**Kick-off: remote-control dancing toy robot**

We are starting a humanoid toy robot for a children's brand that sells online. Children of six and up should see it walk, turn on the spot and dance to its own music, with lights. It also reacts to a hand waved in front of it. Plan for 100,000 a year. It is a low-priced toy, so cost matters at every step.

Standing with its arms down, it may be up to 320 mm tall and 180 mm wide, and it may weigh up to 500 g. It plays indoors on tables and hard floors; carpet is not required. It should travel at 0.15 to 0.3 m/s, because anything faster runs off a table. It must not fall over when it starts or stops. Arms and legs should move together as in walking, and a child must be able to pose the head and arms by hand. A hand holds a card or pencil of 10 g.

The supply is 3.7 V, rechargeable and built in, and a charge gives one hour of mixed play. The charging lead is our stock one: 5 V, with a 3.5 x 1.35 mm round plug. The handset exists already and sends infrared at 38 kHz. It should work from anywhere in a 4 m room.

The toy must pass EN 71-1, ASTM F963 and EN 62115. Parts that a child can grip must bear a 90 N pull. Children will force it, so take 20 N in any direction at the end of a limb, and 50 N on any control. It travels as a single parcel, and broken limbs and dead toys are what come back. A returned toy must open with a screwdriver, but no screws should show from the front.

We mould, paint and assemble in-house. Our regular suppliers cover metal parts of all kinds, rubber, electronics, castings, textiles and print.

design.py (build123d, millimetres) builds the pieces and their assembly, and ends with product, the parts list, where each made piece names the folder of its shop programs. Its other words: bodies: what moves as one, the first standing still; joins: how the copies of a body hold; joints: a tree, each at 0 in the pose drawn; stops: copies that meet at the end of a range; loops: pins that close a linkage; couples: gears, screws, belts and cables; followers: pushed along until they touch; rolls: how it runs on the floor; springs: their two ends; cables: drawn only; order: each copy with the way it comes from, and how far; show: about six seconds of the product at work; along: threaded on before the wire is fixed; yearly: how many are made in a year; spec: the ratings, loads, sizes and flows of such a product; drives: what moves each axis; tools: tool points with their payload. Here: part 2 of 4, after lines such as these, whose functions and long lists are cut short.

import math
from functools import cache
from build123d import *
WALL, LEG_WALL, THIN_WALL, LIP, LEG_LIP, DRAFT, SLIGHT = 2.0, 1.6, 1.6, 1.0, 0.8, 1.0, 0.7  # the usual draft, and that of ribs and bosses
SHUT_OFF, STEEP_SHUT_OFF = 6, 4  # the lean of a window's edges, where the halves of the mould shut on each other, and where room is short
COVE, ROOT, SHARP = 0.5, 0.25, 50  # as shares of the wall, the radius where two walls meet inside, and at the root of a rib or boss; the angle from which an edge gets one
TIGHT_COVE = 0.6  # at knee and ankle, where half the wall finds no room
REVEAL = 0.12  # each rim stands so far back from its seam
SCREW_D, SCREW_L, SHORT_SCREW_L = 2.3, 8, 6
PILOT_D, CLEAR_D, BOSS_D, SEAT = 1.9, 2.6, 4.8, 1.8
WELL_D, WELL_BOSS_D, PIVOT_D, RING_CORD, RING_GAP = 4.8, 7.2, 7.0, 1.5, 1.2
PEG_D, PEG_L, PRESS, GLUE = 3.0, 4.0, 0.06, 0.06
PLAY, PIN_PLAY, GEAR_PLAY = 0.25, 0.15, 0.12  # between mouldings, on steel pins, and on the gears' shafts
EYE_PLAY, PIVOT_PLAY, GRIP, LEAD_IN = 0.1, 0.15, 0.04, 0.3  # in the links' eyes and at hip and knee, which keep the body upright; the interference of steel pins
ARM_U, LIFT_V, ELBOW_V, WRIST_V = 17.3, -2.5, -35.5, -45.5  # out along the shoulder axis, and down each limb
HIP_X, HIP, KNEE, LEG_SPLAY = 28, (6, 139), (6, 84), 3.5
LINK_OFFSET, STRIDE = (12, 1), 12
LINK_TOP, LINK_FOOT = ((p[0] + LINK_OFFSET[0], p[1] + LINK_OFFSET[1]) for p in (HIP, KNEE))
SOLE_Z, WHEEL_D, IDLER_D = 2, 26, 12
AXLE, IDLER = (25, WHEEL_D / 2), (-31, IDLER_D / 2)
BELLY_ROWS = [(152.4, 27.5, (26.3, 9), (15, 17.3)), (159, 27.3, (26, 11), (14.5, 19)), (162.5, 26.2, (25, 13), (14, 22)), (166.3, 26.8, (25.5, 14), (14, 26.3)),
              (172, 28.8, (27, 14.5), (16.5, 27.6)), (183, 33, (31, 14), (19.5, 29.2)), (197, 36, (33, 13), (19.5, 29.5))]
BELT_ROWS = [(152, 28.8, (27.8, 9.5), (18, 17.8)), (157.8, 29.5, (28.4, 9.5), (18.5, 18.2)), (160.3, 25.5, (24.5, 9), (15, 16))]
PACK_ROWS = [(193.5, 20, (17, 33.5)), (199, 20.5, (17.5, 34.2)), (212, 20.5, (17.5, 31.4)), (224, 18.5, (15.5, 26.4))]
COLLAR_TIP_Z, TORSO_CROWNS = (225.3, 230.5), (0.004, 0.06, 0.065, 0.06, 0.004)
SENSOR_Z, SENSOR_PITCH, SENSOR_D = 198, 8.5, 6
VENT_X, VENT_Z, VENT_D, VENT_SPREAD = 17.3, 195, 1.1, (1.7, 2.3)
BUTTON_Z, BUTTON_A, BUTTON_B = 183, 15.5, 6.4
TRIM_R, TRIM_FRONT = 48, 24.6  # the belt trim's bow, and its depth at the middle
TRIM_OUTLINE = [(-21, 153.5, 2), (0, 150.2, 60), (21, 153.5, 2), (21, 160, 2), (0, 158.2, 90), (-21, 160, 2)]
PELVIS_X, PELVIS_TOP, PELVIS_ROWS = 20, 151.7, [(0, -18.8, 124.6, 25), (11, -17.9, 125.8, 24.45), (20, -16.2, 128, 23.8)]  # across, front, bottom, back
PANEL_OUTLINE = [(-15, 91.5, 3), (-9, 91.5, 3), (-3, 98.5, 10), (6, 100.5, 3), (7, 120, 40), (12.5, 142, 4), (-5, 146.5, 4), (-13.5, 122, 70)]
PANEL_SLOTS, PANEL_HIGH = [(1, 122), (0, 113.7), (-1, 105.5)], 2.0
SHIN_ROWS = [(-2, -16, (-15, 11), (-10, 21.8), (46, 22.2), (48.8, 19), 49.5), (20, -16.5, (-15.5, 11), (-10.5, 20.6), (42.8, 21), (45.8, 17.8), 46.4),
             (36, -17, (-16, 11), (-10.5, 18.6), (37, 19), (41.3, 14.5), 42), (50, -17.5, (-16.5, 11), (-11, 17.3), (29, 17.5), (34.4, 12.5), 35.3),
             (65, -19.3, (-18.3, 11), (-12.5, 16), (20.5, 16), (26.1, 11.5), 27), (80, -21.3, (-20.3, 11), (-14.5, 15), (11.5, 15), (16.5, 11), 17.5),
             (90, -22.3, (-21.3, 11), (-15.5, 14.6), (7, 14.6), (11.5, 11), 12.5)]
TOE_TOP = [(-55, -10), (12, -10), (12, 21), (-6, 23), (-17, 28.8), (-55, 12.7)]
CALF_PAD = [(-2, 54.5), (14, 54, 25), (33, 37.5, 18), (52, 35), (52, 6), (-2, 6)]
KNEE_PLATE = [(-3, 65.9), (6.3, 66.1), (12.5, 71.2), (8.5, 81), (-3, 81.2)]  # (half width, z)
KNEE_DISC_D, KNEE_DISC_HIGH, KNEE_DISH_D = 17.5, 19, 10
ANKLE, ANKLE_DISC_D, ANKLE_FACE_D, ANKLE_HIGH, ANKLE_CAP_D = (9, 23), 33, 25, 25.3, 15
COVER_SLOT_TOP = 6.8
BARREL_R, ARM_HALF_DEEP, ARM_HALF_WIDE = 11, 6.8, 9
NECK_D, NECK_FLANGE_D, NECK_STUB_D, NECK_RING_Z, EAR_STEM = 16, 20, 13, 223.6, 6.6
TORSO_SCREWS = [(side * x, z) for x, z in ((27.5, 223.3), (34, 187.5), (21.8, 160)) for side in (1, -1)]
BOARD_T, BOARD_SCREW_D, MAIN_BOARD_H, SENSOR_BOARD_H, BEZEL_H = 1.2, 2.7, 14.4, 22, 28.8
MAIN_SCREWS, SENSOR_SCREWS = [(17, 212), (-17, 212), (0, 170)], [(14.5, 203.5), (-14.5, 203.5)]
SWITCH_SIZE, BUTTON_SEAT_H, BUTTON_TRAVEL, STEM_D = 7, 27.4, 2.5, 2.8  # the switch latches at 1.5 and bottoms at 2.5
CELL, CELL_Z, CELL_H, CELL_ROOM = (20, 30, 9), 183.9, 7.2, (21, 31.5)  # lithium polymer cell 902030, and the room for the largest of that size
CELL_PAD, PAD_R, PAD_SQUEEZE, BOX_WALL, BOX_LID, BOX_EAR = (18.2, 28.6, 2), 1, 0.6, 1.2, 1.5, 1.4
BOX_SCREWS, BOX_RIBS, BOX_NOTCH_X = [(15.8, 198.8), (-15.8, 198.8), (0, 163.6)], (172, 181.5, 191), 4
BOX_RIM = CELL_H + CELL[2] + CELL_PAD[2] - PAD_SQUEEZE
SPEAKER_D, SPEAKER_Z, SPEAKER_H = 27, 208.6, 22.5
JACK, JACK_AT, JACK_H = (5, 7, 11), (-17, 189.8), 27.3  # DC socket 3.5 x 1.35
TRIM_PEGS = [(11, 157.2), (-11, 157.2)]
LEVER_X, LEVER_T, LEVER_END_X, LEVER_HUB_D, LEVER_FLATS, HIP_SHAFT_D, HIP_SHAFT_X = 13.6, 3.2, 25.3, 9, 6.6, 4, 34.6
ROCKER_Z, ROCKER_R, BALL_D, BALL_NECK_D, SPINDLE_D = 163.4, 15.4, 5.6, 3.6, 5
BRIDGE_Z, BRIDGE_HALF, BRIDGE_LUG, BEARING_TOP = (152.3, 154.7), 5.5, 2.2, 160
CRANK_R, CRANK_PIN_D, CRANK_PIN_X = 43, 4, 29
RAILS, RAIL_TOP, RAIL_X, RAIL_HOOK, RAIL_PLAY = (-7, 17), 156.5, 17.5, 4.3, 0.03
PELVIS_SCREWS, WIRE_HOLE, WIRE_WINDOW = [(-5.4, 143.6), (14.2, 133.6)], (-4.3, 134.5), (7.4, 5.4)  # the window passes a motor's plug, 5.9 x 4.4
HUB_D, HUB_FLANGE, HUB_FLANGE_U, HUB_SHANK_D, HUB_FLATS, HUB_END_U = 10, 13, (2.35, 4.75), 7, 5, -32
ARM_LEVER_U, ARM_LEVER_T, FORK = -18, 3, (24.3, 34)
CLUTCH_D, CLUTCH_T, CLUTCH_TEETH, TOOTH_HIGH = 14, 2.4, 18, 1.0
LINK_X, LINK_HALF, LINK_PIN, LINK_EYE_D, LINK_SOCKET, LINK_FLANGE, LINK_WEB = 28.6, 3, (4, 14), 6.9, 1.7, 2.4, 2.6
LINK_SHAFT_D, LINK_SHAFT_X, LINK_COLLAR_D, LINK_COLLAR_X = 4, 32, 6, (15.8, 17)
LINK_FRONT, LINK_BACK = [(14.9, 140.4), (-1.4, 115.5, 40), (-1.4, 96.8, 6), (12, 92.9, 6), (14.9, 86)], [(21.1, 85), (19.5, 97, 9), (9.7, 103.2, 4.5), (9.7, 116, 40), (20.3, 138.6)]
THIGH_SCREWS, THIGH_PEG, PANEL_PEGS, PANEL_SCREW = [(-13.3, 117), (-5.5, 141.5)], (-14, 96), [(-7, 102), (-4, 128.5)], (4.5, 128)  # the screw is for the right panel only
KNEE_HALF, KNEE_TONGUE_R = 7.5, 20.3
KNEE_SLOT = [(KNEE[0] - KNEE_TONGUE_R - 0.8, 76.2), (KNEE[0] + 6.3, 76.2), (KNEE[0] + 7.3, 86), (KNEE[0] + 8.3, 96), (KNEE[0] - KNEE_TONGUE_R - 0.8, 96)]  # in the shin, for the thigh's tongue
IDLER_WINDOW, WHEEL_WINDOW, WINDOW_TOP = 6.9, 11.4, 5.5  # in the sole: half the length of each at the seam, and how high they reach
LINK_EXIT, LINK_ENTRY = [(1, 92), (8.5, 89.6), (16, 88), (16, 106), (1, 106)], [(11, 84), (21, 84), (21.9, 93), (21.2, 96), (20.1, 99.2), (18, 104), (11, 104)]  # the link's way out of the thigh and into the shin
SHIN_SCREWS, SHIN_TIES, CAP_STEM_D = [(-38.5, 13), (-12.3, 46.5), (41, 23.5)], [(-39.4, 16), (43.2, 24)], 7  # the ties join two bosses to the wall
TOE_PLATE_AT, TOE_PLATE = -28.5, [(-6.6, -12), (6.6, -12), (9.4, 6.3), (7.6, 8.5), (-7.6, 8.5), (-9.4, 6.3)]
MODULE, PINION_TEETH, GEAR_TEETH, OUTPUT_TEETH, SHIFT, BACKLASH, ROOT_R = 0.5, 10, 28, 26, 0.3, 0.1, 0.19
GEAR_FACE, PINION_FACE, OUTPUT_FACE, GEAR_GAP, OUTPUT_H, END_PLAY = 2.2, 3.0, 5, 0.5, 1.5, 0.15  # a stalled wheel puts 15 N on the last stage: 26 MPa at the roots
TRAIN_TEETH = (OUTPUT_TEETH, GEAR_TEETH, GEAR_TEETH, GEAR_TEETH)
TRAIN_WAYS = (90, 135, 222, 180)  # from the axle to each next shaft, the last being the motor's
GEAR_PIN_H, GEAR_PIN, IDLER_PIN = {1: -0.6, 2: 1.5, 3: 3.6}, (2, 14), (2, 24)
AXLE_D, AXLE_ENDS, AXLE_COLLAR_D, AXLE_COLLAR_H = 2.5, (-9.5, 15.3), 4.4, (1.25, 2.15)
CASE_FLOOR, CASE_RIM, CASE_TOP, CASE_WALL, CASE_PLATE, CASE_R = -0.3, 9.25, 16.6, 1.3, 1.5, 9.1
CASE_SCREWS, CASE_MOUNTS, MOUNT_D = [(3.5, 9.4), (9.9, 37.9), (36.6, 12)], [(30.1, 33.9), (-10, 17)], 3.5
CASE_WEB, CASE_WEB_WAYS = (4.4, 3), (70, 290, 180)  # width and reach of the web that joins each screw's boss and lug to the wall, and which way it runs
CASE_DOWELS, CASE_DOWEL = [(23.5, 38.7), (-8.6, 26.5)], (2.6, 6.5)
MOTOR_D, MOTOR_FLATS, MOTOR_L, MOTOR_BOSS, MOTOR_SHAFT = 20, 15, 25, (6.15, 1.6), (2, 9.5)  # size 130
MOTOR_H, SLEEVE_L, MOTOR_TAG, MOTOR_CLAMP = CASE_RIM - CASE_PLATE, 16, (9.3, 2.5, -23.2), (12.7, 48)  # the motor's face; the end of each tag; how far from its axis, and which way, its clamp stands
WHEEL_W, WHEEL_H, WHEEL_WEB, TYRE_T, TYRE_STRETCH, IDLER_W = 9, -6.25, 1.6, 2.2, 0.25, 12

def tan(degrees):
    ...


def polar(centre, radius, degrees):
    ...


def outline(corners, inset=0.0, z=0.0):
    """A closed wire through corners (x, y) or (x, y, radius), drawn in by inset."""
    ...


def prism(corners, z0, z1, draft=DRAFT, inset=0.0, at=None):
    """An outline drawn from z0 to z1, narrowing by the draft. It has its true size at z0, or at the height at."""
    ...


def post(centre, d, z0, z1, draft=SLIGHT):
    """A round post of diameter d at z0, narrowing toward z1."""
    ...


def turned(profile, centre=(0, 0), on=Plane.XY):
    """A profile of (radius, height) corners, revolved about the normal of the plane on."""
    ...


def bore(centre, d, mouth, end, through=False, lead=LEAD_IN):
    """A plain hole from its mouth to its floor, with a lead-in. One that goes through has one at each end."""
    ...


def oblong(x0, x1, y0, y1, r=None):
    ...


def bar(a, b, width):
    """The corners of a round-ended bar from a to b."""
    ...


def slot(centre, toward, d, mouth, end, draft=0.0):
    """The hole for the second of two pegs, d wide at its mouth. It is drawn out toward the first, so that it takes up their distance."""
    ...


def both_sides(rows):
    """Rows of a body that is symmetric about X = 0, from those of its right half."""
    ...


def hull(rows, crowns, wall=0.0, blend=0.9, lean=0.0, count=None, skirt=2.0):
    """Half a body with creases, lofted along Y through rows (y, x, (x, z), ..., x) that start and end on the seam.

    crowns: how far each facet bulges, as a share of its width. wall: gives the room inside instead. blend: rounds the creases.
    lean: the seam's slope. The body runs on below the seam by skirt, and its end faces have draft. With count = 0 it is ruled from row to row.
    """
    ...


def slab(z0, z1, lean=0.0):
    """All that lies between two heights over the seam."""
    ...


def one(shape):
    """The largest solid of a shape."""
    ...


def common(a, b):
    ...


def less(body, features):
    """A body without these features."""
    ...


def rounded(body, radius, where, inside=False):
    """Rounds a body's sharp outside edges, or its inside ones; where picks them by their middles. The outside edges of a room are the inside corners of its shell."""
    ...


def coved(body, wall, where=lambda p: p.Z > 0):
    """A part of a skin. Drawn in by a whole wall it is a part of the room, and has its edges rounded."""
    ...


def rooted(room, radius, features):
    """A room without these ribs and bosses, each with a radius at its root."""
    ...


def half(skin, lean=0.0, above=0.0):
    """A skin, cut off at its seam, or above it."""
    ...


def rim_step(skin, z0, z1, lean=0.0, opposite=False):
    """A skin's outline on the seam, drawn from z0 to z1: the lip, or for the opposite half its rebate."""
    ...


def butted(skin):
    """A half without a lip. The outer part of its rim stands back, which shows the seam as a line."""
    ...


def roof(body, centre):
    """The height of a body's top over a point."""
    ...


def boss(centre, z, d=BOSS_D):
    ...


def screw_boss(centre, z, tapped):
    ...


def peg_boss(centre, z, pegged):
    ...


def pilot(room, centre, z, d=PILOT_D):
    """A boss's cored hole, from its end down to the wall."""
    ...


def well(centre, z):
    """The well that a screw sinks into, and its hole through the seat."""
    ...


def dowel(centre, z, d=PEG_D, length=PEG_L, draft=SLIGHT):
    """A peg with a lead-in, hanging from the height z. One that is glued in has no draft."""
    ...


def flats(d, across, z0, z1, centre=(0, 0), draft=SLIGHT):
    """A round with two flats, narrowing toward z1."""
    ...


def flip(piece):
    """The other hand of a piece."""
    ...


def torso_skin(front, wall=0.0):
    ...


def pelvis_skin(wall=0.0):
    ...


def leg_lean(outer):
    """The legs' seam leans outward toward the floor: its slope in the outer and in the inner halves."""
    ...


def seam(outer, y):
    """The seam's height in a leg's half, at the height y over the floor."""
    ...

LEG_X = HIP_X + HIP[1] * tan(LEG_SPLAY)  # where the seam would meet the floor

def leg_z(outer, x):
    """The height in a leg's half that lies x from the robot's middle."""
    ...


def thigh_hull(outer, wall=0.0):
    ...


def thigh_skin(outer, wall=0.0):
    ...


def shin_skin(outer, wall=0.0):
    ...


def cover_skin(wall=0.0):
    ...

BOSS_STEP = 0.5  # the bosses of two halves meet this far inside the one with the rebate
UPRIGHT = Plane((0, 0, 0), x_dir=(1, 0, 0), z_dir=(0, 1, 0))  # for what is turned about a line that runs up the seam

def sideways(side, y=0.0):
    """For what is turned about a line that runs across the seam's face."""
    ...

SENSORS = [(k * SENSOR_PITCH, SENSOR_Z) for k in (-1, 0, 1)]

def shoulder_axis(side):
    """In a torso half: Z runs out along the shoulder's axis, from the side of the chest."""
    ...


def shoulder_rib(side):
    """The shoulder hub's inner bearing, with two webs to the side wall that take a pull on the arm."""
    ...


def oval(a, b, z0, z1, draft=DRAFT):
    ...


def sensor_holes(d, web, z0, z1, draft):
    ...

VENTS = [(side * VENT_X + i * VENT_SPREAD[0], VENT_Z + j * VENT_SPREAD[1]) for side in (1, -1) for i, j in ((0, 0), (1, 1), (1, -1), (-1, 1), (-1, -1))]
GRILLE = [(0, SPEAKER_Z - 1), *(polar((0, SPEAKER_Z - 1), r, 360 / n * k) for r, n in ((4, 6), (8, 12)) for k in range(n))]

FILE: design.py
def torso_half(front):
    """What both halves share: wall, lip or rebate, screw bosses, bearings of neck and shoulders, and the pelvis's opening."""
    room, z = coved(torso_skin(front, WALL), WALL, lambda p: p.Z > 0 and (p.Y < PACK_ROWS[0][0] + 1 or not front and p.Y > PACK_ROWS[-1][0])), BOSS_STEP * (-1 if front else 1)
    inside, ribs = [screw_boss(at, z, front) for at in TORSO_SCREWS], [shoulder_rib(side) for side in (1, -1)]
    ribs.append(prism(oblong(-10.5, 10.5, NECK_RING_Z - 0.8, NECK_RING_Z + 0.8), 0.05, 34, -SLIGHT))
    if front:
        ribs += [boss(at, MAIN_BOARD_H + BOARD_T) for at in MAIN_SCREWS] + [boss(at, SENSOR_BOARD_H + BOARD_T, 4.6) for at in SENSOR_SCREWS]
        inside += [oval(BUTTON_A + 1.7, BUTTON_B + 1.7, BUTTON_SEAT_H, 36, -DRAFT), *(boss((x, SENSOR_Z + 2.6), BEZEL_H + 1.25, 1.6) for x in (-SENSOR_PITCH / 2, SENSOR_PITCH / 2))]
        inside += [boss(at, 14.5, PEG_D + 2.6) for at in TRIM_PEGS]
    else:
        inside.append(one(boss((0, SPEAKER_Z), SPEAKER_H - 1.5, SPEAKER_D + 2.8).cut(turned([(0, 10), (SPEAKER_D / 2 + 0.1, 10), (SPEAKER_D / 2 + 0.1, SPEAKER_H), (SPEAKER_D / 2 - 0.8, SPEAKER_H), (SPEAKER_D / 2 - 1.2, 45), (0, 45)], (0, SPEAKER_Z)))))
        inside += [boss(at, BOX_RIM) for at in BOX_SCREWS]
        ribs += [prism(oblong(-CELL[0] / 2, CELL[0] / 2, y - 0.6, y + 0.6), BOX_RIM + BOX_LID, 36, -SLIGHT) for y in BOX_RIBS]
        x, y = JACK_AT
        inside.append(prism(oblong(x - JACK[0] / 2 - 1.3, x + JACK[0] / 2 + 1.3, y - JACK[1] / 2 - 1.3, y + JACK[1] / 2 + 1.3, 1), JACK_H - 5, 36, -SLIGHT))
    with BuildPart() as shell:
        add(half(torso_skin(front), above=REVEAL))
        if front:
            add(rim_step(torso_skin(True, LIP + 0.05), -LIP, 0.3))
        else:
            room = one(room.fuse(rim_step(torso_skin(True, LIP - 0.05), -1, LIP + 0.1, opposite=True)))
        add(less(rooted(room, ROOT * WALL, ribs), inside), mode=Mode.SUBTRACT)
        screws = [pilot(room, at, z) if front else well(at, z) for at in TORSO_SCREWS]
        bearings = [turned([(0, ARM_LEVER_U - 1), (HUB_D / 2 - 0.14, ARM_LEVER_U - 1), (HUB_D / 2 + 0.12, 2), (0, 2)], on=shoulder_axis(side)) for side in (1, -1)]
        mouth = [(1.6, 0.6 - HUB_D / 2), (1.6, HUB_D / 2 - 0.6), (-1.5, HUB_D / 2 + 1.3), (-1.5, -HUB_D / 2 - 1.3)]  # leads the hub into its half bearings
        bearings += [prism(mouth, ARM_LEVER_U - 0.5, 1.5, 0).moved(shoulder_axis(side).location) for side in (1, -1)]
        grip = NECK_STUB_D / 2 + RING_GAP
        bearings.append(turned([(0, NECK_RING_Z - 2), (grip, NECK_RING_Z - 2), (grip, NECK_RING_Z + 2), (NECK_D / 2 + 0.15, NECK_RING_Z + 2.5), (NECK_D / 2 + 0.15, 233), (0, 233)], on=UPRIGHT))
        deep = (-RAILS[0] if front else RAILS[1]) + WALL + 0.1
        opening = [(side * (RAIL_X + 0.05 + (deep - h) * tan(STEEP_SHUT_OFF)), -h) for side, h in ((1, -2), (1, deep), (-1, deep), (-1, -2))]
        add([*screws, *bearings, prism(opening, 148, RAIL_TOP - 1.3, 0).moved(UPRIGHT.location)], mode=Mode.SUBTRACT)
    return one(shell.part), room


def make_torso_front():
    body, room = torso_half(True)
    with BuildPart() as shell:
        add(body)
        pilots = [pilot(room, at, MAIN_BOARD_H + BOARD_T) for at in MAIN_SCREWS] + [pilot(room, at, SENSOR_BOARD_H + BOARD_T) for at in SENSOR_SCREWS]
        windows = [oval(BUTTON_A + 0.2, BUTTON_B + 0.2, BUTTON_SEAT_H - 1, 38, -SLIGHT), sensor_holes(SENSOR_D, 1.3, BEZEL_H + 1.5, 38, -SLIGHT)]
        add(pilots + windows + [post(at, VENT_D, 27, 37, 0) for at in VENTS] + [post(at, PEG_D + GLUE, 13, 26, 0) for at in TRIM_PEGS], mode=Mode.SUBTRACT)
    return one(shell.part)


def make_torso_back():
    body, room = torso_half(False)
    (x, y), (w, h, _) = JACK_AT, JACK
    with BuildPart() as shell:
        add(body)
        socket = [prism(oblong(x - w / 2 - 0.05, x + w / 2 + 0.05, y - h / 2 - 0.05, y + h / 2 + 0.05), JACK_H, JACK_H - 6, -SLIGHT), post(JACK_AT, 4.2, JACK_H - 1, 40, -DRAFT)]
        add(socket + [post(at, 1.6, 24, 42, 0) for at in GRILLE] + [pilot(room, at, BOX_RIM) for at in BOX_SCREWS], mode=Mode.SUBTRACT)
    return flip(one(shell.part))


BOX_ROOM = oblong(-CELL_ROOM[0] / 2, CELL_ROOM[0] / 2, CELL_Z - CELL_ROOM[1] / 2, CELL_Z + CELL_ROOM[1] / 2, 0.8)


def make_cell_box():
    """Shuts the cell off from the stride linkage. Its three ears are screwed to the back shell, and the leads leave by a notch."""
    half_wide, half_long = (size / 2 for size in CELL_ROOM)
    roots = [(max(-half_wide, min(x, half_wide)), max(CELL_Z - half_long + 2, min(y, CELL_Z + half_long - 2))) for x, y in BOX_SCREWS]
    with BuildPart() as box:
        add(prism(BOX_ROOM, CELL_H - BOX_WALL, BOX_RIM, -SLIGHT, -BOX_WALL, at=CELL_H))
        add([prism(bar(root, at, BOSS_D + 0.6), BOX_RIM, BOX_RIM - BOX_EAR) for root, at in zip(roots, BOX_SCREWS)])
        add(rounded(prism(BOX_ROOM, CELL_H, BOX_RIM + 1, -SLIGHT), COVE * BOX_WALL, lambda p: p.Z < BOX_RIM), mode=Mode.SUBTRACT)
        add(prism(oblong(BOX_NOTCH_X - 2.2, BOX_NOTCH_X + 2.2, CELL_Z, CELL_Z + CELL[1]), BOX_RIM + 1, BOX_RIM - 3.6, SHUT_OFF, at=BOX_RIM - 3), mode=Mode.SUBTRACT)
        add([post(at, CLEAR_D, BOX_RIM - 2, BOX_RIM + 1, 0) for at in BOX_SCREWS], mode=Mode.SUBTRACT)
    return one(box.part)


def make_cell_lid():
    """Its rim enters the box, and three ribs of the back shell hold it shut."""
    with BuildPart() as lid:
        add([prism(BOX_ROOM, BOX_RIM, BOX_RIM + BOX_LID, DRAFT, 0.1 - BOX_WALL), prism(BOX_ROOM, BOX_RIM, BOX_RIM - 0.8, 12, -0.05)])
        add(prism(BOX_ROOM, BOX_RIM, BOX_RIM - 1, -12, 1.2), mode=Mode.SUBTRACT)
    return one(lid.part)


def make_cell_pad():
    """Foam, squeezed by 30 % inside the lid's rim: it keeps the cell still and gives it room to swell."""
    with BuildPart() as pad:
        with BuildSketch():
            RectangleRounded(*CELL_PAD[:2], PAD_R)
        extrude(amount=CELL_PAD[2])
    return pad.part


def make_sensor_bezel():
    """Three black tubes, which keep the emitters' light from the receiver."""
    with BuildPart() as bezel:
        add(prism(oblong(-11.7, 11.7, SENSOR_Z - 3.3, SENSOR_Z + 3.3, 3), BEZEL_H, BEZEL_H + 1.2))
        add(sensor_holes(SENSOR_D - 0.15, 1.1, BEZEL_H + 1, 34.1, SLIGHT))
        add([post(at, SENSOR_D + 0.3, BEZEL_H + 0.2, SENSOR_BOARD_H + BOARD_T) for at in SENSORS])
        add([post(at, 4.2, SENSOR_BOARD_H, 35, SLIGHT) for at in SENSORS], mode=Mode.SUBTRACT)
    return one(bezel.part)


BUTTON_DOME = [(31, 1), (32.6, 0.93), (34, 0.74), (35, 0.45), (35.4, 0.15)]  # depth, and the oval's size there
STEM_TOP = MAIN_BOARD_H + BOARD_T + SWITCH_SIZE + 5.3


def make_chest_button():
    dome = lambda wall: Solid.make_loft([Wire.make_ellipse((BUTTON_A - 0.06 - wall) * k, (BUTTON_B - 0.06 - wall) * k, Plane((0, BUTTON_Z, z - wall))) for z, k in BUTTON_DOME])
    socket = MAIN_BOARD_H + BOARD_T + SWITCH_SIZE + BUTTON_TRAVEL
    with BuildPart() as button:
        add([oval(BUTTON_A - 0.06, BUTTON_B - 0.06, BUTTON_DOME[0][0], BUTTON_SEAT_H - 0.2, -0.8), dome(0), oval(BUTTON_A + 1.3, BUTTON_B + 1.3, BUTTON_SEAT_H - 1.2, BUTTON_SEAT_H)])
        add([oval(BUTTON_A - 1.56, BUTTON_B - 1.56, BUTTON_DOME[0][0] - 1.5, BUTTON_SEAT_H - 2, -DRAFT), dome(1.5)], mode=Mode.SUBTRACT)
        add(post((0, BUTTON_Z), STEM_D + 2.2, socket, 34.4, -SLIGHT))
        add([post((0, BUTTON_Z), STEM_D - PRESS / 2, socket - 1, STEM_TOP, 0), post((0, BUTTON_Z), STEM_D - 0.8, STEM_TOP - 1, 33.4, SLIGHT)], mode=Mode.SUBTRACT)
    return one(button.part)


def make_belt_trim():
    """A bowed bar with a bevelled top, on two pegs."""
    belt = [(y, x + 0.05, *((u + 0.05, h + 0.05) for u, h in creases)) for y, x, *creases in ((147, *BELT_ROWS[0][1:]), *BELT_ROWS[:2])]
    with BuildPart() as trim:
        add(prism(TRIM_OUTLINE, 12, 28, DRAFT, at=18))
        add(turned([(0, 146), (TRIM_R - 2, 146), (TRIM_R, 156.3), (TRIM_R - 0.3, 157.3), (TRIM_R - 4, 161), (0, 161)], (0, TRIM_R - TRIM_FRONT), UPRIGHT), mode=Mode.INTERSECT)
        add(hull(both_sides(belt), TORSO_CROWNS, count=0), mode=Mode.SUBTRACT)
        add(torso_skin(True), mode=Mode.SUBTRACT)
        add([dowel(at, 20.5, length=4.7, draft=0) for at in TRIM_PEGS])
    return one(trim.part)


# ---------------------------------------------------------------- pelvis and stride linkage
def wire_window():
    return oblong(*(WIRE_HOLE[k] + way * WIRE_WINDOW[k] / 2 for k in (0, 1) for way in (-1, 1)), 1)

def rail(y, way):
    """A rail's section. Its groove fits the floor of a torso half, which rises with its draft."""
    root, tip = y + way * WALL, y + way * RAIL_HOOK
    sill, under = BELT_ROWS[0][0] + abs(root) * tan(DRAFT) - RAIL_PLAY, BELLY_ROWS[0][0] + WALL + abs(tip) * tan(DRAFT) + RAIL_PLAY
    return [(y, PELVIS_TOP - 1), (y, RAIL_TOP), (tip, RAIL_TOP), (tip, under + 0.5), (tip - way * 0.6, under), (root, under), (root, sill), (tip - way * 0.6, sill), (tip + way * 1.2, PELVIS_TOP - 1)]


def pelvis_half(screwed):
    """Open at the top between two rails, which the torso holds. A pocket in each holds the rocker's bridge."""
    (front, back), top, room, (low, high) = RAILS, PELVIS_TOP, pelvis_skin(WALL), BRIDGE_Z
    with BuildPart() as shell:
        add(butted(pelvis_skin))
        add([prism(rail(front, -1), 0, RAIL_X, SLIGHT), prism(rail(back, 1), 0, RAIL_X, SLIGHT)])
        add(room.cut(boss(LINK_TOP, LINK_COLLAR_X[1], LINK_SHAFT_D + 4.2), *[screw_boss(at, 0, not screwed) for at in PELVIS_SCREWS]), mode=Mode.SUBTRACT)
        add([prism(oblong(*ends, top - 1, high + THIN_WALL), 0, BRIDGE_HALF + THIN_WALL, SLIGHT) for ends in ((front - 0.6, front + BRIDGE_LUG + 0.5), (back - BRIDGE_LUG - 0.5, back + 0.6))])
        add(prism(oblong(front + BRIDGE_LUG, back - BRIDGE_LUG, top - 4, RAIL_TOP + 1), -1, PELVIS_X - WALL - 0.3, STEEP_SHUT_OFF, at=LEVER_X), mode=Mode.SUBTRACT)
        add([well(at, 0) if screwed else pilot(room, at, 0) for at in PELVIS_SCREWS], mode=Mode.SUBTRACT)
        add([bore(HIP, LEVER_HUB_D + PIVOT_PLAY, PELVIS_X - WALL, 22), prism(wire_window(), 15, 22, -DRAFT, at=PELVIS_X - WALL), bore(LINK_TOP, LINK_SHAFT_D - GRIP, LINK_COLLAR_X[1], 22)], mode=Mode.SUBTRACT)
        add(prism(oblong(front + 0.3, back - 0.3, low, high), -1, BRIDGE_HALF + 0.05, SLIGHT, at=BRIDGE_HALF + 0.05), mode=Mode.SUBTRACT)
    return one(shell.part)


def make_pelvis_left():
    return pelvis_half(False)


def make_pelvis_right():
    return flip(pelvis_half(True))


def make_hip_lever():
    """Keyed in the thigh. Its slot takes one ball of the rocker, and its pin works the arm lever. Z is the distance from the robot's middle."""
    face, slot = LEVER_X + LEVER_T, ROCKER_Z - HIP[1]
    with BuildPart() as lever:
        add(prism([(-5.5, -5.5, 5), (5.5, -5.5, 5), (5.3, slot + 5, 10), (3, CRANK_R + 3.2, 2.8), (-3, CRANK_R + 3.2, 2.8), (-5.3, slot + 5, 10)], LEVER_X, face))
        add([post((0, 0), HIP_SHAFT_D + 3.6, LEVER_X + 0.5, 0.15), post((0, 0), LEVER_HUB_D + 1.4, face - 0.5, PELVIS_X - WALL - 0.15), post((0, 0), LEVER_HUB_D, face, PELVIS_X + 0.3, 0)])
        add(common(flats(LEVER_HUB_D, LEVER_FLATS, PELVIS_X, LEVER_END_X), post((0, 0), LEVER_HUB_D + 11, LEVER_END_X - 6, LEVER_END_X + 1, 45)))
        add(turned([(0, face - 1), (CRANK_PIN_D / 2 + 0.13, face - 1), (CRANK_PIN_D / 2 - 0.03, CRANK_PIN_X - 0.5), (CRANK_PIN_D / 2 - 0.5, CRANK_PIN_X), (0, CRANK_PIN_X)], (0, CRANK_R)))
        add([post((0, 0), HIP_SHAFT_D + PIN_PLAY, LEVER_END_X + 0.5, -1, -SLIGHT), prism(bar((0, slot - 1), (0, slot + 1.5), BALL_D + PLAY), LEVER_X - 1, face + 1, -SLIGHT), post((0, CRANK_R), 1.6, LEVER_X - 1, face + 6)], mode=Mode.SUBTRACT)
    return one(lever.part)


def make_rocker_bridge():
    """The rocker's bearing, on a plate that the halves of the pelvis trap. It is drawn as it stands in the robot."""
    (front, back), (low, high), at = RAILS, BRIDGE_Z, (0, HIP[0])
    with BuildPart() as bridge:
        add([prism(oblong(-BRIDGE_HALF, BRIDGE_HALF, front + 0.32, back - 0.32, 1), low, high), post(at, SPINDLE_D + 3.6, high - 0.5, BEARING_TOP)])
        add(post(at, SPINDLE_D + EYE_PLAY, BEARING_TOP + 0.5, low - 1, -SLIGHT), mode=Mode.SUBTRACT)
    return bridge.part


SPINDLE_GROOVE = BRIDGE_Z[0] - 0.1  # its upper side


def make_rocker():
    """A bar with a ball at each end, on an upright spindle whose groove takes an E-clip DIN 6799 3.2. Its origin is the middle of the bar."""
    under, over, r, neck_r = SPINDLE_GROOVE - ROCKER_Z, BEARING_TOP + 0.05 - ROCKER_Z, SPINDLE_D / 2, HIP_GROOVE_D / 2
    foot = [(0, under - 2.2), (r - 0.5, under - 2.1), (r, under - 1.6), (r, under - 0.68), (neck_r, under - 0.65), (neck_r, under), (r, under + 0.03)]
    with BuildPart() as rocker:
        add(turned([*foot, (r, over), (r + 1.2, over + 0.08), (r + 1.2, over + 1.2), (r, over + 1.3), (r, 2.7), (0, 2.9)], on=UPRIGHT))
        add([turned([(0, 0), (BALL_D / 2, 0), (BALL_D / 2, 4.5), (BALL_NECK_D / 2, ROCKER_R - 3), (BALL_NECK_D / 2, ROCKER_R), (0, ROCKER_R)], on=sideways(side)) for side in (1, -1)])
        with Locations((ROCKER_R, 0), (-ROCKER_R, 0)):
            Sphere(BALL_D / 2)
    return one(rocker.part)


HIP_GROOVE, HIP_GROOVE_D, HIP_HEAD, HIP_SHAFT_END = (-HIP_SHAFT_X - 0.8, -HIP_SHAFT_X - 0.15), 3.2, (6.8, 1.4), -HIP_SHAFT_X - 2.2


def make_hip_shaft():
    """Headed at the left; the groove at the right takes an E-clip DIN 6799 3.2. Tempered like a bolt of class 10.9, since a child who spreads the feet bends it with 440 MPa."""
    r, end, neck_r, head_r, top = HIP_SHAFT_D / 2, HIP_SHAFT_END, HIP_GROOVE_D / 2, HIP_HEAD[0] / 2, HIP_SHAFT_X + HIP_HEAD[1]
    with BuildPart() as shaft:
        add(turned([(0, end), (r - 0.3, end), (r, end + 0.3), (r, HIP_GROOVE[0]), (neck_r, HIP_GROOVE[0]), (neck_r, HIP_GROOVE[1]), (r, HIP_GROOVE[1]), (r, HIP_SHAFT_X),
                    (head_r, HIP_SHAFT_X), (head_r, top, 0.4), (0, top)]))
    return shaft.part


def collared_shaft(d, ends, collar_d, collar, point):
    """The section of a headed shaft: pointed at both ends, with a collar between two heights."""
    r, (low, high) = d / 2, ends
    return [(0, low), (r - point, low), (r, low + point), (r, collar[0]), (collar_d / 2, collar[0]), (collar_d / 2, collar[1]), (r, collar[1]), (r, high - point), (r - point, high), (0, high)]


LINK_SHAFT = collared_shaft(LINK_SHAFT_D, (-LINK_SHAFT_X, LINK_SHAFT_X), LINK_COLLAR_D, LINK_COLLAR_X, 0.5)


def make_link_shaft():
    """Pressed into both halves of the pelvis, as far as its collar. It carries both leg links and stops the stride. Its two knurls are rolled, and not drawn"""
    with BuildPart() as shaft:
        add(turned(LINK_SHAFT))
    return shaft.part


def make_leg_link():
    """The second bar of the leg's parallelogram, bowed to pass inside the thigh: a web with a flange all round."""
    corners, eyes = LINK_FRONT + LINK_BACK, ((LINK_TOP, LINK_SHAFT_D), (LINK_FOOT, LINK_PIN[0]))
    with BuildPart() as link:
        add([prism(corners, 0, LINK_HALF), *(post(at, LINK_EYE_D, 0, LINK_HALF, DRAFT) for at, _ in eyes)])
        add(prism(corners, LINK_WEB / 2, LINK_HALF + 1, -2, LINK_FLANGE).cut(*[post(at, LINK_EYE_D + 0.6, 0, 5) for at, _ in eyes]), mode=Mode.SUBTRACT)
        mirror(about=Plane.XY)
        add([bore(at, d + EYE_PLAY, -LINK_HALF, LINK_HALF, through=True, lead=0.5) for at, d in eyes], mode=Mode.SUBTRACT)
    return one(link.part)


# ---------------------------------------------------------------- legs
def meeting(outer, at):
    """The height at which the bosses of a leg's halves meet."""
    return seam(outer, at[1]) + BOSS_STEP * (-1 if outer else 1)


def swung(point, degrees):
    """A point turned about the hip."""
    return polar(HIP, math.dist(point, HIP), math.degrees(math.atan2(point[1] - HIP[1], point[0] - HIP[0])) + degrees)


CLIP_ROOM = bar(HIP, (HIP[0] - 5.6, HIP[1]), 7.4)  # under the thigh panel


def panel_floor():
    """Where the boss behind the right panel meets the thigh: so deep that the screw's head is sunk."""
    return roof(thigh_hull(True), PANEL_SCREW) - SEAT - 0.4


@cache
def thigh_half(outer, screwed=False):
    room, lean, knee, link = thigh_skin(outer, LEG_WALL), leg_lean(outer), seam(outer, KNEE[1]), leg_z(outer, LINK_X) + LINK_HALF
    skin = rounded(thigh_skin(outer), TIGHT_COVE, lambda p: p.Y < KNEE[1] + KNEE_DISC_D and p.Z > knee, inside=True)  # where the tongue leaves the thigh
    room = coved(room, LEG_WALL, lambda p: p.Z > seam(outer, p.Y))
    inside = [screw_boss(at, meeting(outer, at), outer) for at in THIGH_SCREWS] + [peg_boss(THIGH_PEG, meeting(outer, THIGH_PEG), outer), boss(KNEE, knee + (-0.4 if outer else LIP + 0.4), PIVOT_D + 4)]
    if outer:
        inside += [boss(HIP, meeting(outer, HIP), HIP_SHAFT_D + 3.4), prism(CLIP_ROOM, leg_z(True, HIP_SHAFT_X - 1.7), 12, -DRAFT, -1.4), *(boss(at, roof(room, at) - 2.5, PEG_D + 2.6) for at in PANEL_PEGS)]
        inside.append(prism(bar(swung(LINK_TOP, -STRIDE), swung(LINK_TOP, STRIDE), 1.3), leg_z(True, LINK_SHAFT_X + 0.4), 12, -DRAFT))  # keeps the link on its shaft
        if screwed:  # a pocket for the panel's boss, and under it a boss for the screw
            floor, r = panel_floor(), WELL_BOSS_D / 2 + 1.2
            end = floor + SEAT - SCREW_L - 0.1
            inside.append(turned([(0, end), (BOSS_D / 2, end), (BOSS_D / 2 + 0.1, floor - LEG_WALL), (r, floor - LEG_WALL), (r + 45 * tan(SLIGHT), floor + 45), (0, floor + 45)], PANEL_SCREW))
    else:
        room = rooted(room, ROOT * LEG_WALL, [boss(HIP, leg_z(False, LEVER_END_X), LEVER_HUB_D + 3)])
    with BuildPart() as shell:
        add(half(skin, lean, REVEAL))
        if outer:
            add(rim_step(thigh_skin(True, LEG_LIP + 0.05), -LIP, 0.3, lean))
        else:
            room = one(room.fuse(rim_step(thigh_skin(True, LEG_LIP - 0.05), -1, LIP + 0.1, -lean, opposite=True)))
        add(less(room, inside), mode=Mode.SUBTRACT)
        holes = [pilot(room, at, meeting(outer, at)) if outer else well(at, meeting(outer, at)) for at in THIGH_SCREWS]
        holes += [post(KNEE, PIVOT_D + PIVOT_PLAY - 6 * tan(SLIGHT), meeting(outer, KNEE) - 3, knee + 12, -SLIGHT), prism(LINK_EXIT, knee - 4, link + 0.5, SHUT_OFF, at=link - 0.5)]
        holes.append(prism(oblong(-9, -2, 74, 82), knee - 3, knee + 2.2))  # the wires leave here
        if outer:
            add(dowel(THIGH_PEG, meeting(outer, THIGH_PEG)))
            holes += [post(HIP, HIP_SHAFT_D + PIN_PLAY, 1, -15, -SLIGHT), prism(CLIP_ROOM, leg_z(True, HIP_SHAFT_X - 0.1), 12, -DRAFT), *(post(at, PEG_D + GLUE, -3, 15, 0) for at in PANEL_PEGS)]
            if screwed:
                holes += [post(PANEL_SCREW, WELL_BOSS_D + PLAY, floor, 15, -SLIGHT), post(PANEL_SCREW, PILOT_D, floor + 0.3, floor - 7)]
        else:
            z = meeting(outer, THIGH_PEG)
            holes += [post(THIGH_PEG, PEG_D + 0.1, z - 1, roof(room, THIGH_PEG) - 0.3, SLIGHT), prism(wire_window(), 12, 20, -DRAFT, at=leg_z(False, PELVIS_X + 2.3))]
            holes.append(flats(LEVER_HUB_D + 0.01, LEVER_FLATS + 0.01, leg_z(False, PELVIS_X), leg_z(False, LEVER_END_X + 1), HIP))  # the lever's drafted end seats here without play
            stop = STRIDE - math.degrees((PLAY - 0.02) / math.hypot(*LINK_OFFSET))  # the ends of this slot stop the stride
            holes.append(prism(bar(swung(LINK_TOP, -stop), swung(LINK_TOP, stop), LINK_SHAFT_D + 2 * PLAY), 12, 20, 0))
        add(holes, mode=Mode.SUBTRACT)
    return one(shell.part)


def make_left_thigh_outer():
    return thigh_half(True)


def make_left_thigh_inner():
    return flip(thigh_half(False))


def make_right_thigh_outer():
    return flip(thigh_half(True, screwed=True))


def make_right_thigh_inner():
    return thigh_half(False)


@cache
def make_left_thigh_panel():
    """A bevelled plate that follows the thigh's side, with three slots, on two pegs."""
    skin = thigh_hull(True)
    heights = [roof(skin, (0, y)) for y in (100, 140)]
    slope = (heights[1] - heights[0]) / 40
    sloped = lambda z: Matrix([[1, 0, 0, 0], [0, 1, 0, 0], [0, slope, 1, heights[0] - 100 * slope + z], [0, 0, 0, 1]])
    lifted = lambda z: outline(PANEL_OUTLINE, z * 0.3 - 0.1).transform_geometry(sloped(z))
    with BuildPart() as panel:
        add(common(skin.moved(Pos(0, 0, PANEL_HIGH)), Solid.make_loft([lifted(-5), lifted(4.5)], ruled=True)))
        add(skin.moved(Pos(0, 0, 0.08)), mode=Mode.SUBTRACT)
        add([prism(bar((y - 4.5, z - 0.8), (y + 4, z + 0.8), 2.2), roof(skin, (y, z)) + 1.1, 15, -6) for y, z in PANEL_SLOTS], mode=Mode.SUBTRACT)
        add([dowel(at, roof(skin, at) + 0.5, length=4.2, draft=0) for at in PANEL_PEGS])
    return one(panel.part)


def make_right_thigh_panel():
    """Screwed on, not glued, since the hip shaft's clip lies under it. The screw's well is in a boss that enters the thigh."""
    floor = panel_floor()
    with BuildPart() as panel:
        add(make_left_thigh_panel())
        add(common(thigh_hull(True).moved(Pos(0, 0, 1)), post(PANEL_SCREW, WELL_BOSS_D, floor, 15, -SLIGHT)))
        add(well(PANEL_SCREW, floor), mode=Mode.SUBTRACT)
    return flip(one(panel.part))


GEARBOX_X = LEG_X - ANKLE[1] * tan(LEG_SPLAY) - 0.4
TOE_SLOPE = math.degrees(math.atan2(TOE_TOP[4][1] - TOE_TOP[5][1], TOE_TOP[4][0] - TOE_TOP[5][0]))
TOE_SEAT = (TOE_PLATE_AT, TOE_TOP[5][1] + (TOE_PLATE_AT - TOE_TOP[5][0]) * tan(TOE_SLOPE))
LINK_PIN_X = LINK_X - LINK_HALF - 0.15 - LINK_SOCKET  # the inner end of the pin in the link's foot
TAB_L, TAB_T = 10, 2.4  # the toe plate's tab


def shin_pads(outer):
    """The knee plate, the pad over the heel, the toe's bumper and its skid."""
    lean, crowns = leg_lean(outer), (0.0, 0.04, 0.022, 0.04, 0.0)
    shin = hull(SHIN_ROWS, crowns, lean=lean)
    plate = Solid.extrude(Face(Wire.make_polygon([(-30, z, h + lean * z) for h, z in KNEE_PLATE])), (13, 0, 0))
    heel = shin.moved(Pos(0.7, 0, 0.9)).rotate(Axis((44, 0, 20), (0, 1, 0)), -1.3)
    z = seam(outer, 6)
    return [common(shin.moved(Pos(-1.2, 0, 0.4)), plate), common(heel, prism(CALF_PAD, -6, 30, 2, at=18)),
            prism([(-46.3, 7), (-44, 7), (-44, 11.6), (-45.8, 11.6)], z - 1.3, z + 7, 3), prism(oblong(-46, -41, SOLE_Z - 0.8, SOLE_Z + 1), z - 1.2, z + 5.5, 2)]


@cache
def shin_half(outer):
    room, lean, knee, box = shin_skin(outer, LEG_WALL), leg_lean(outer), seam(outer, KNEE[1]), leg_z(outer, GEARBOX_X)
    room = rounded(room, TIGHT_COVE, lambda p: p.Z > seam(outer, p.Y))
    link, idler, ankle = leg_z(outer, LINK_X), seam(outer, IDLER[1]), seam(outer, ANKLE[1]) + ANKLE_HIGH
    inside = [screw_boss(at, meeting(outer, at), outer) for at in SHIN_SCREWS] + [boss(at, box + CASE_RIM + 0.05) for at in CASE_MOUNTS]
    inside += [*(boss(at, seam(outer, at[1]) + 1.9, 3.6) for at in SHIN_TIES), boss(IDLER, idler + IDLER_W / 2 + 0.3), boss(LINK_FOOT, link + LINK_HALF + 0.15, LINK_PIN[0] + 3.4)]
    with BuildPart() as shell:
        add(shin_skin(outer))
        add(shin_pads(outer))
        add(slab(REVEAL, 60, lean), mode=Mode.INTERSECT)
        if outer:
            add(rim_step(shin_skin(True, LEG_LIP + 0.05), -LIP, 0.3, lean))
        else:
            room = one(room.fuse(rim_step(shin_skin(True, LEG_LIP - 0.05), -1, LIP + 0.1, -lean, opposite=True)))
        add(less(room, inside), mode=Mode.SUBTRACT)
        entry = prism(LINK_ENTRY, knee - 3.2, knee + 6.2, SHUT_OFF, at=knee + 4.6).cut(boss(LINK_FOOT, link + LINK_HALF + 0.15, LINK_PIN[0] + 3.2))
        add([prism(KNEE_SLOT, knee - 3, knee + KNEE_HALF + 0.3, SHUT_OFF, at=knee + KNEE_HALF + 0.3), entry], mode=Mode.SUBTRACT)
        add([post(KNEE, PIVOT_D, meeting(outer, KNEE), knee + KNEE_DISC_HIGH - 1, -SLIGHT), *(dowel(at, box + CASE_RIM + 0.05, MOUNT_D) for at in CASE_MOUNTS)])
        holes = [pilot(room, at, meeting(outer, at)) if outer else well(at, meeting(outer, at)) for at in (*SHIN_SCREWS, KNEE)]
        holes += [post(at, 1.4, box + CASE_RIM - PEG_L - 1, box + CASE_RIM + 6, SLIGHT) for at in CASE_MOUNTS]
        holes += [prism(oblong(IDLER[0] - IDLER_WINDOW, IDLER[0] + IDLER_WINDOW, 0, WINDOW_TOP), idler - 2, idler + IDLER_W / 2 + 0.25, SHUT_OFF, at=idler), post(IDLER, IDLER_PIN[0] + 0.05, idler, idler + IDLER_PIN[1] / 2 + 0.2, 0)]
        toe = seam(outer, TOE_SEAT[1])
        holes.append(prism(oblong(-TAB_L / 2 - 0.15, TAB_L / 2 + 0.15, -3, 2), toe - 2, toe + TAB_T / 2 + 0.1).moved(Pos(*TOE_SEAT) * Rot(0, 0, TOE_SLOPE)))
        r = ANKLE_CAP_D / 2
        if outer:
            holes.append(bore(LINK_FOOT, LINK_PIN[0] - GRIP, link + LINK_HALF + 0.15, leg_z(True, LINK_PIN_X + LINK_PIN[1])))
            holes += [post(ANKLE, ANKLE_CAP_D + 0.3, ankle - 0.6, ankle + 0.5, -62), post(ANKLE, CAP_STEM_D + GLUE, ankle - 4, ankle, 0)]
            holes.append(post(KNEE, KNEE_DISH_D, knee + KNEE_DISC_HIGH - 0.6, knee + KNEE_DISC_HIGH + 1, -40))
        else:
            holes.append(bore(LINK_FOOT, LINK_PIN[0] + 0.02, link + LINK_HALF + 0.15, leg_z(False, LINK_PIN_X - 0.1)))  # holds the far end of the link's pin
            holes.append(turned([(r - 2.6, ankle + 0.2), (r - 0.6, ankle - 0.8), (r, ankle - 0.8), (r + 0.3, ankle + 0.2)], ANKLE))
        add(holes, mode=Mode.SUBTRACT)
    return one(shell.part)


def shin(outer, wheel_side):
    """Both feet have the same gearbox, so that the wheel's window lies mostly in the half toward the robot's right."""
    box = leg_z(outer, GEARBOX_X)
    with BuildPart() as shell:
        add(shin_half(outer))
        add(prism(oblong(AXLE[0] - WHEEL_WINDOW, AXLE[0] + WHEEL_WINDOW, 0, WINDOW_TOP), -4, box + WHEEL_W / 2 + 0.6 + (-WHEEL_H if wheel_side else WHEEL_H), SHUT_OFF, at=0), mode=Mode.SUBTRACT)
    return one(shell.part)


def make_left_shin_outer():
    return shin(True, False)


def make_left_shin_inner():
    return flip(shin(False, True))


def make_right_shin_outer():
    return flip(shin(True, True))


def make_right_shin_inner():
    return shin(False, False)


def make_ankle_cap():
    r, stem = ANKLE_CAP_D / 2, CAP_STEM_D / 2
    with BuildPart() as cap:
        add(turned([(0, 0.7), (stem - 1.3, 0.7), (stem - 1.25, -2.2), (stem - 0.3, -2.2), (stem, -1.9), (stem, 0), (r, 0), (r - 0.05, 0.9), (3.9, 2.6, 16), (0, 2.6)]))
    return cap.part


def make_toe_plate():
    """A bevelled plate. Its T-shaped tab is trapped in the seam of the foot."""
    with BuildPart() as plate:
        add([prism(TOE_PLATE, 0, 0.7), prism(TOE_PLATE, 0.7, 3, 32, 0.05)])
        add([prism(oblong(-TAB_T / 2, TAB_T / 2, -TAB_L / 2, TAB_L / 2), 0.5, -3, 0), prism(oblong(-3.2, 3.2, -TAB_L / 2, TAB_L / 2), -LEG_WALL - 0.25, -LEG_WALL - 1.5, 0)])
    return one(plate.part)


# ---------------------------------------------------------------- foot drive
SHAFTS = [AXLE]  # the axle, three gear pins, the motor
for way_on, teeth in zip(TRAIN_WAYS, TRAIN_TEETH):
    SHAFTS.append(polar(SHAFTS[-1], MODULE * (PINION_TEETH + teeth) / 2, way_on))
GEAR_H = [OUTPUT_H, *(OUTPUT_H + OUTPUT_FACE + GEAR_GAP + k * (GEAR_FACE + GEAR_GAP) for k in range(3))]  # the underside of each large gear
FINAL_FACE, PINION_H = GEAR_H[1] - CASE_FLOOR - CASE_PLATE - END_PLAY, GEAR_H[3] - 0.55  # the long pinion of the last stage; the underside of the motor's
MOTOR_POST = polar(SHAFTS[4], *MOTOR_CLAMP)
CASE = [(AXLE[0], AXLE[1] + 0.6, 0.01), *((*SHAFTS[k], 0.01) for k in (1, 2, 4))]


def gear_face(teeth, shift, z=0.0):
    """Involute teeth of 20 degrees with rounded roots, the first on X."""
    pitch = MODULE * teeth / 2
    base, tip, root = pitch * math.cos(math.radians(20)), pitch + MODULE * (1 + shift), pitch - MODULE * (1.25 - shift)
    involute = lambda r: math.sqrt(r * r / base / base - 1) - math.acos(base / r)
    width = lambda r: math.degrees((MODULE * (math.pi / 2 + 2 * shift * tan(20)) - BACKLASH / 2) / (2 * pitch) + involute(pitch) - involute(max(r, base)))
    radii, edges = [base + (tip - base) * k for k in (0, 0.4, 1)], []
    flank, spread = math.sqrt(root * root + 2 * root * ROOT_R), math.degrees(math.asin(ROOT_R / (root + ROOT_R)))  # where the root's radius meets the flank, and how far it reaches into the gap
    for k in range(teeth):
        spot = lambda r, side, turn=0, more=0: Vector(*polar((0, 0), r, 360 / teeth * (k + turn) + side * (width(r) + more)), z)
        edges += [Edge.make_line(spot(tip, -1), spot(tip, 1)), Edge.make_line(spot(root, 1, 0, spread), spot(root, -1, 1, spread))]
        for side in (1, -1):
            edges += [Edge.make_three_point_arc(*(spot(r, side) for r in radii)), Edge.make_line(spot(flank, side), spot(base, side)),
                      Edge.make_tangent_arc(spot(flank, side), spot(flank, side) - spot(base, side), spot(root, side, 0, spread))]
    return Face(Wire(edges))


def make_motor_pinion():
    """Pressed on until the shaft's end meets the floor of its hub."""
    floor = MOTOR_H + MOTOR_SHAFT[1] - PINION_H
    with BuildPart() as pinion:
        extrude(gear_face(PINION_TEETH, SHIFT), PINION_FACE, dir=(0, 0, 1))
        add(post((0, 0), 3.9, PINION_FACE - 0.5, floor + 1))
        add(bore((0, 0), MOTOR_SHAFT[0] - PRESS, 0, floor), mode=Mode.SUBTRACT)
    return pinion.part


def make_compound_gear(pinion_face=PINION_FACE):
    with BuildPart() as gear:
        extrude(gear_face(GEAR_TEETH, -SHIFT), GEAR_FACE, dir=(0, 0, 1))
        extrude(gear_face(PINION_TEETH, SHIFT), pinion_face, dir=(0, 0, -1))
        add(bore((0, 0), GEAR_PIN[0] + GEAR_PLAY, -pinion_face, GEAR_FACE, through=True), mode=Mode.SUBTRACT)
    return gear.part


def make_final_gear():
    """The compound gear whose long pinion drives the output gear."""
    return make_compound_gear(FINAL_FACE)


def make_output_gear():
    """Cored between hub and rim. Its hub is pressed down on to the axle's collar."""
    seat, web = AXLE_COLLAR_H[1] - OUTPUT_H, OUTPUT_FACE - 1.8
    with BuildPart() as gear:
        extrude(gear_face(OUTPUT_TEETH, -SHIFT), OUTPUT_FACE, dir=(0, 0, 1))
        add(turned([(0, -1), (4.3, -1), (4.2, web), (2.7, web), (2.6, seat), (0, seat)]), mode=Mode.SUBTRACT)
        add(bore((0, 0), AXLE_D - PRESS, seat, OUTPUT_FACE, through=True), mode=Mode.SUBTRACT)
    return gear.part


def motor_shape(more, z0, z1, draft):
    """The motor's section, grown by more at z0."""
    half_flat = MOTOR_FLATS / 2 + more
    return common(post((0, 0), MOTOR_D + 2 * more, z0, z1, draft), prism(oblong(-half_flat, half_flat, -20, 20), z0, z1, draft)).moved(Pos(*SHAFTS[4]))


def screw_webs(z1):
    """The webs between the screws and the wall, from the rim to z1."""
    width, reach = CASE_WEB
    return [prism(bar(at, polar(at, reach, way), width), CASE_RIM, z1) for at, way in zip(CASE_SCREWS, CASE_WEB_WAYS)]

def make_gear_case():
    """The motor enters its sleeve from behind. Its boss sits in the same moulding as the gears' pins, and a screw with a wide washer draws its face against the bulkhead."""
    floor, back, (dowel_d, dowel_l) = CASE_FLOOR + CASE_PLATE, MOTOR_H - MOTOR_L, CASE_DOWEL
    with BuildPart() as case:
        add([prism(CASE, CASE_RIM, CASE_FLOOR, DRAFT, -CASE_R), motor_shape(CASE_WALL + 0.45, CASE_RIM, MOTOR_H - SLEEVE_L, SLIGHT), prism(bar(AXLE, SHAFTS[1], 5), CASE_FLOOR + 0.5, CASE_FLOOR - 1.2)])
        add([post(at, 5.6, CASE_RIM, CASE_FLOOR) for at in CASE_SCREWS] + [post(at, 7, CASE_RIM, -CASE_RIM) for at in CASE_MOUNTS] + [post(MOTOR_POST, 5.2, CASE_FLOOR + 0.5, back + 0.05)])
        add(screw_webs(CASE_FLOOR))
        add([post(at, dowel_d + 2.6, CASE_RIM, CASE_RIM - 2) for at in CASE_DOWELS] + [flip(dowel(at, -CASE_RIM, dowel_d, dowel_l)) for at in CASE_DOWELS])
        add(prism(CASE, floor, CASE_RIM + 1, -DRAFT, CASE_WALL - CASE_R, at=CASE_RIM).cut(motor_shape(CASE_WALL + 0.1, CASE_RIM + 2, floor - 1, -SLIGHT)), mode=Mode.SUBTRACT)
        add([post(SHAFTS[k], 4, GEAR_H[k] - PINION_FACE - END_PLAY, floor - 0.5, -SLIGHT) for k in (2, 3)])
        add([motor_shape(0.1, MOTOR_H, back, -SLIGHT), bore(SHAFTS[4], MOTOR_BOSS[0] + 0.02, MOTOR_H, CASE_RIM + 1)], mode=Mode.SUBTRACT)
        add([bore(SHAFTS[k], GEAR_PIN[0] - GRIP, GEAR_H[k] - (PINION_FACE if k > 1 else FINAL_FACE) - END_PLAY, GEAR_PIN_H[k]) for k in (1, 2, 3)] + [bore(AXLE, AXLE_D + GEAR_PLAY, floor, CASE_FLOOR - 2)], mode=Mode.SUBTRACT)
        add([post(at, PILOT_D, CASE_RIM + 0.3, -1) for at in CASE_SCREWS] + [post(MOTOR_POST, PILOT_D, back - 0.3, CASE_FLOOR - 1)], mode=Mode.SUBTRACT)
        for way in (1, -1):  # each half of the shin has two pegs: one goes into a round hole, the other into a slot
            sizes = MOUNT_D + 0.1, way * (CASE_RIM + 0.3), way * 0.7, SLIGHT
            add([post(CASE_MOUNTS[0], *sizes), slot(CASE_MOUNTS[1], CASE_MOUNTS[0], *sizes)], mode=Mode.SUBTRACT)
    return one(case.part)


def make_gear_cover():
    """The case's two dowels find it before any shaft does, one in a round hole and one in a slot. The floor of the axle's bearing sets its end play."""
    ceiling, pin_top = CASE_TOP - CASE_PLATE, lambda k: GEAR_PIN_H[k] + GEAR_PIN[1] + 0.1
    (near, far), fit = CASE_DOWELS, CASE_DOWEL[0] + 0.04
    with BuildPart() as cover:
        add([prism(CASE, CASE_RIM, CASE_TOP, DRAFT, -CASE_R), post(SHAFTS[3], 4.6, CASE_TOP - 0.5, pin_top(3) + 1), *(post(at, 5.8, CASE_RIM, CASE_RIM + CASE_PLATE, DRAFT) for at in CASE_SCREWS + CASE_DOWELS)])
        add(screw_webs(CASE_RIM + CASE_PLATE))
        add(prism(CASE, CASE_RIM - 1, ceiling, DRAFT, CASE_WALL - CASE_R, at=CASE_RIM), mode=Mode.SUBTRACT)
        add([post(SHAFTS[k], 3.9, GEAR_H[k] + GEAR_FACE + END_PLAY, ceiling + 0.5, -SLIGHT) for k in (1, 2, 3)] + [post(AXLE, 5, GEAR_H[2], ceiling + 0.5, -SLIGHT)])
        add([bore(SHAFTS[k], GEAR_PIN[0] + GEAR_PLAY, GEAR_H[k] + GEAR_FACE + END_PLAY, pin_top(k)) for k in (1, 2, 3)], mode=Mode.SUBTRACT)
        add([bore(AXLE, AXLE_D + GEAR_PLAY, GEAR_H[2], AXLE_ENDS[1] + END_PLAY, lead=0.5), bore(SHAFTS[4], 5, ceiling, CASE_TOP + 1)], mode=Mode.SUBTRACT)
        add([post(at, CLEAR_D, CASE_RIM - 1, CASE_RIM + 2, 0) for at in CASE_SCREWS], mode=Mode.SUBTRACT)
        add([bore(near, fit, CASE_RIM, CASE_RIM + 2), slot(far, near, fit, CASE_RIM - 1, CASE_RIM + 2), slot(far, near, fit + 2 * LEAD_IN, CASE_RIM, CASE_RIM + 2 * LEAD_IN, 45)], mode=Mode.SUBTRACT)
    return one(cover.part)


AXLE_SECTION = collared_shaft(AXLE_D, AXLE_ENDS, AXLE_COLLAR_D, AXLE_COLLAR_H, LEAD_IN)


def make_axle():
    """Its collar stops the output gear, and bears on the case's floor. Its two knurls are rolled, and not drawn"""
    with BuildPart() as axle:
        add(turned(AXLE_SECTION))
    return axle.part


def hollow_wheel(r, width, hub, rim):
    """The section of a wheel, cored from both sides down to its web, which runs into hub and rim with a radius."""
    side = [(hub, width / 2), (hub + 0.1, WHEEL_WEB / 2, COVE * WHEEL_WEB), (r - rim - 0.1, WHEEL_WEB / 2, COVE * WHEEL_WEB), (r - rim, width / 2)]
    return side, [(x, -z, *radius) for x, z, *radius in side[::-1]]


def make_drive_wheel():
    """Pressed on until the axle's end meets the floor of its hub. The tyre is stretched over the rib round its rim."""
    r, w = WHEEL_D / 2 - TYRE_T, WHEEL_W / 2
    upper, lower = hollow_wheel(r, WHEEL_W, 2.9, 1.5)
    with BuildPart() as wheel:
        add(turned([(0, w), *upper, (r - 0.06, w), (r, 1.2), (r + 0.68, 0.8), (r + 0.7, 0), (r + 0.68, -0.8), (r, -1.2), (r - 0.06, -w), *lower, (0, -w)]))
        add(bore((0, 0), AXLE_D - PRESS, w, AXLE_ENDS[0] - WHEEL_H), mode=Mode.SUBTRACT)
    return wheel.part


def make_tyre():
    r, w = WHEEL_D / 2 - TYRE_T - TYRE_STRETCH, WHEEL_W / 2 - 0.3
    with BuildPart() as tyre:
        add(turned([(r + 0.05, w), (WHEEL_D / 2 - 0.07, w, 1), (WHEEL_D / 2, 0), (WHEEL_D / 2 - 0.07, -w, 1), (r + 0.05, -w), (r, -1.2), (r + 0.7, -0.8), (r + 0.7, 0.8), (r, 1.2)]))
    return tyre.part


def make_idler():
    """A ribbed roller."""
    r, hole, w = IDLER_D / 2, (IDLER_PIN[0] + PIN_PLAY) / 2, IDLER_W / 2
    upper, lower = hollow_wheel(r, IDLER_W, 2.4, 1.7)
    with BuildPart() as idler:
        add(turned([(hole, w), *upper, (r - 0.1, w), (r, 0), (r - 0.1, -w), *lower, (hole, -w)]))
        with PolarLocations(r + 0.15, 16):
            Cylinder(0.5, IDLER_W + 2, mode=Mode.SUBTRACT)
    return idler.part


# ---------------------------------------------------------------- shoulders. The hub, lever and clutch have Z out along the shoulder's axis
LIFT, COVER_PEG = (ARM_U, LIFT_V), (8.5, 12.2)


@cache
def cover_half(back):
    room, (u0, u1), side = cover_skin(THIN_WALL), HUB_FLANGE_U, HUB_FLANGE / 2
    shoulder = ARM_HALF_DEEP + (RING_GAP if back else 0.05)
    pocket = prism(oblong(1, u1 + 1.4, -side - 1.4, side + 1.4), 0, 20, -SLIGHT).cut(prism(oblong(u0 - 0.3, u1 + 0.1, -side - 0.05, side + 0.05), -1, 20, SLIGHT, at=side))
    with BuildPart() as shell:
        add(butted(cover_skin))
        add(rooted(room, ROOT * THIN_WALL, [boss(LIFT, shoulder, PIVOT_D + (3.6 if back else 2))]).cut(pocket, boss(COVER_PEG, 0, 4.6)), mode=Mode.SUBTRACT)
        add(prism([(ARM_U - ARM_HALF_WIDE - 0.05, -25), (40, -25), (40, COVER_SLOT_TOP), (22, COVER_SLOT_TOP), (ARM_U - ARM_HALF_WIDE - 0.05, -14)], -1, ARM_HALF_DEEP + 0.25, STEEP_SHUT_OFF, at=ARM_HALF_DEEP), mode=Mode.SUBTRACT)
        add(post(LIFT, PIVOT_D, 0, shoulder + 0.5, -SLIGHT))
        add(turned([(0, -1), (HUB_D / 2 + 0.05, -1), (HUB_D / 2 + 0.05, u0 + 0.5), (0, u0 + 0.5)], on=sideways(1)), mode=Mode.SUBTRACT)
        if back:
            add([well(LIFT, 0), post(COVER_PEG, 2.3, -1, 4.5, SLIGHT)], mode=Mode.SUBTRACT)
        else:
            add(pilot(room, LIFT, 0), mode=Mode.SUBTRACT)
            add(dowel(COVER_PEG, 0, 2.15, 3))
    return one(shell.part)


def make_left_cover_front():
    return cover_half(False)


def make_left_cover_back():
    return flip(cover_half(True))


def make_right_cover_front():
    return flip(cover_half(False))


def make_right_cover_back():
    return cover_half(True)


CLUTCH_U = ARM_LEVER_U - ARM_LEVER_T  # where the clutch meets the arm lever
SPRING_L = CLUTCH_U - CLUTCH_T - HUB_END_U
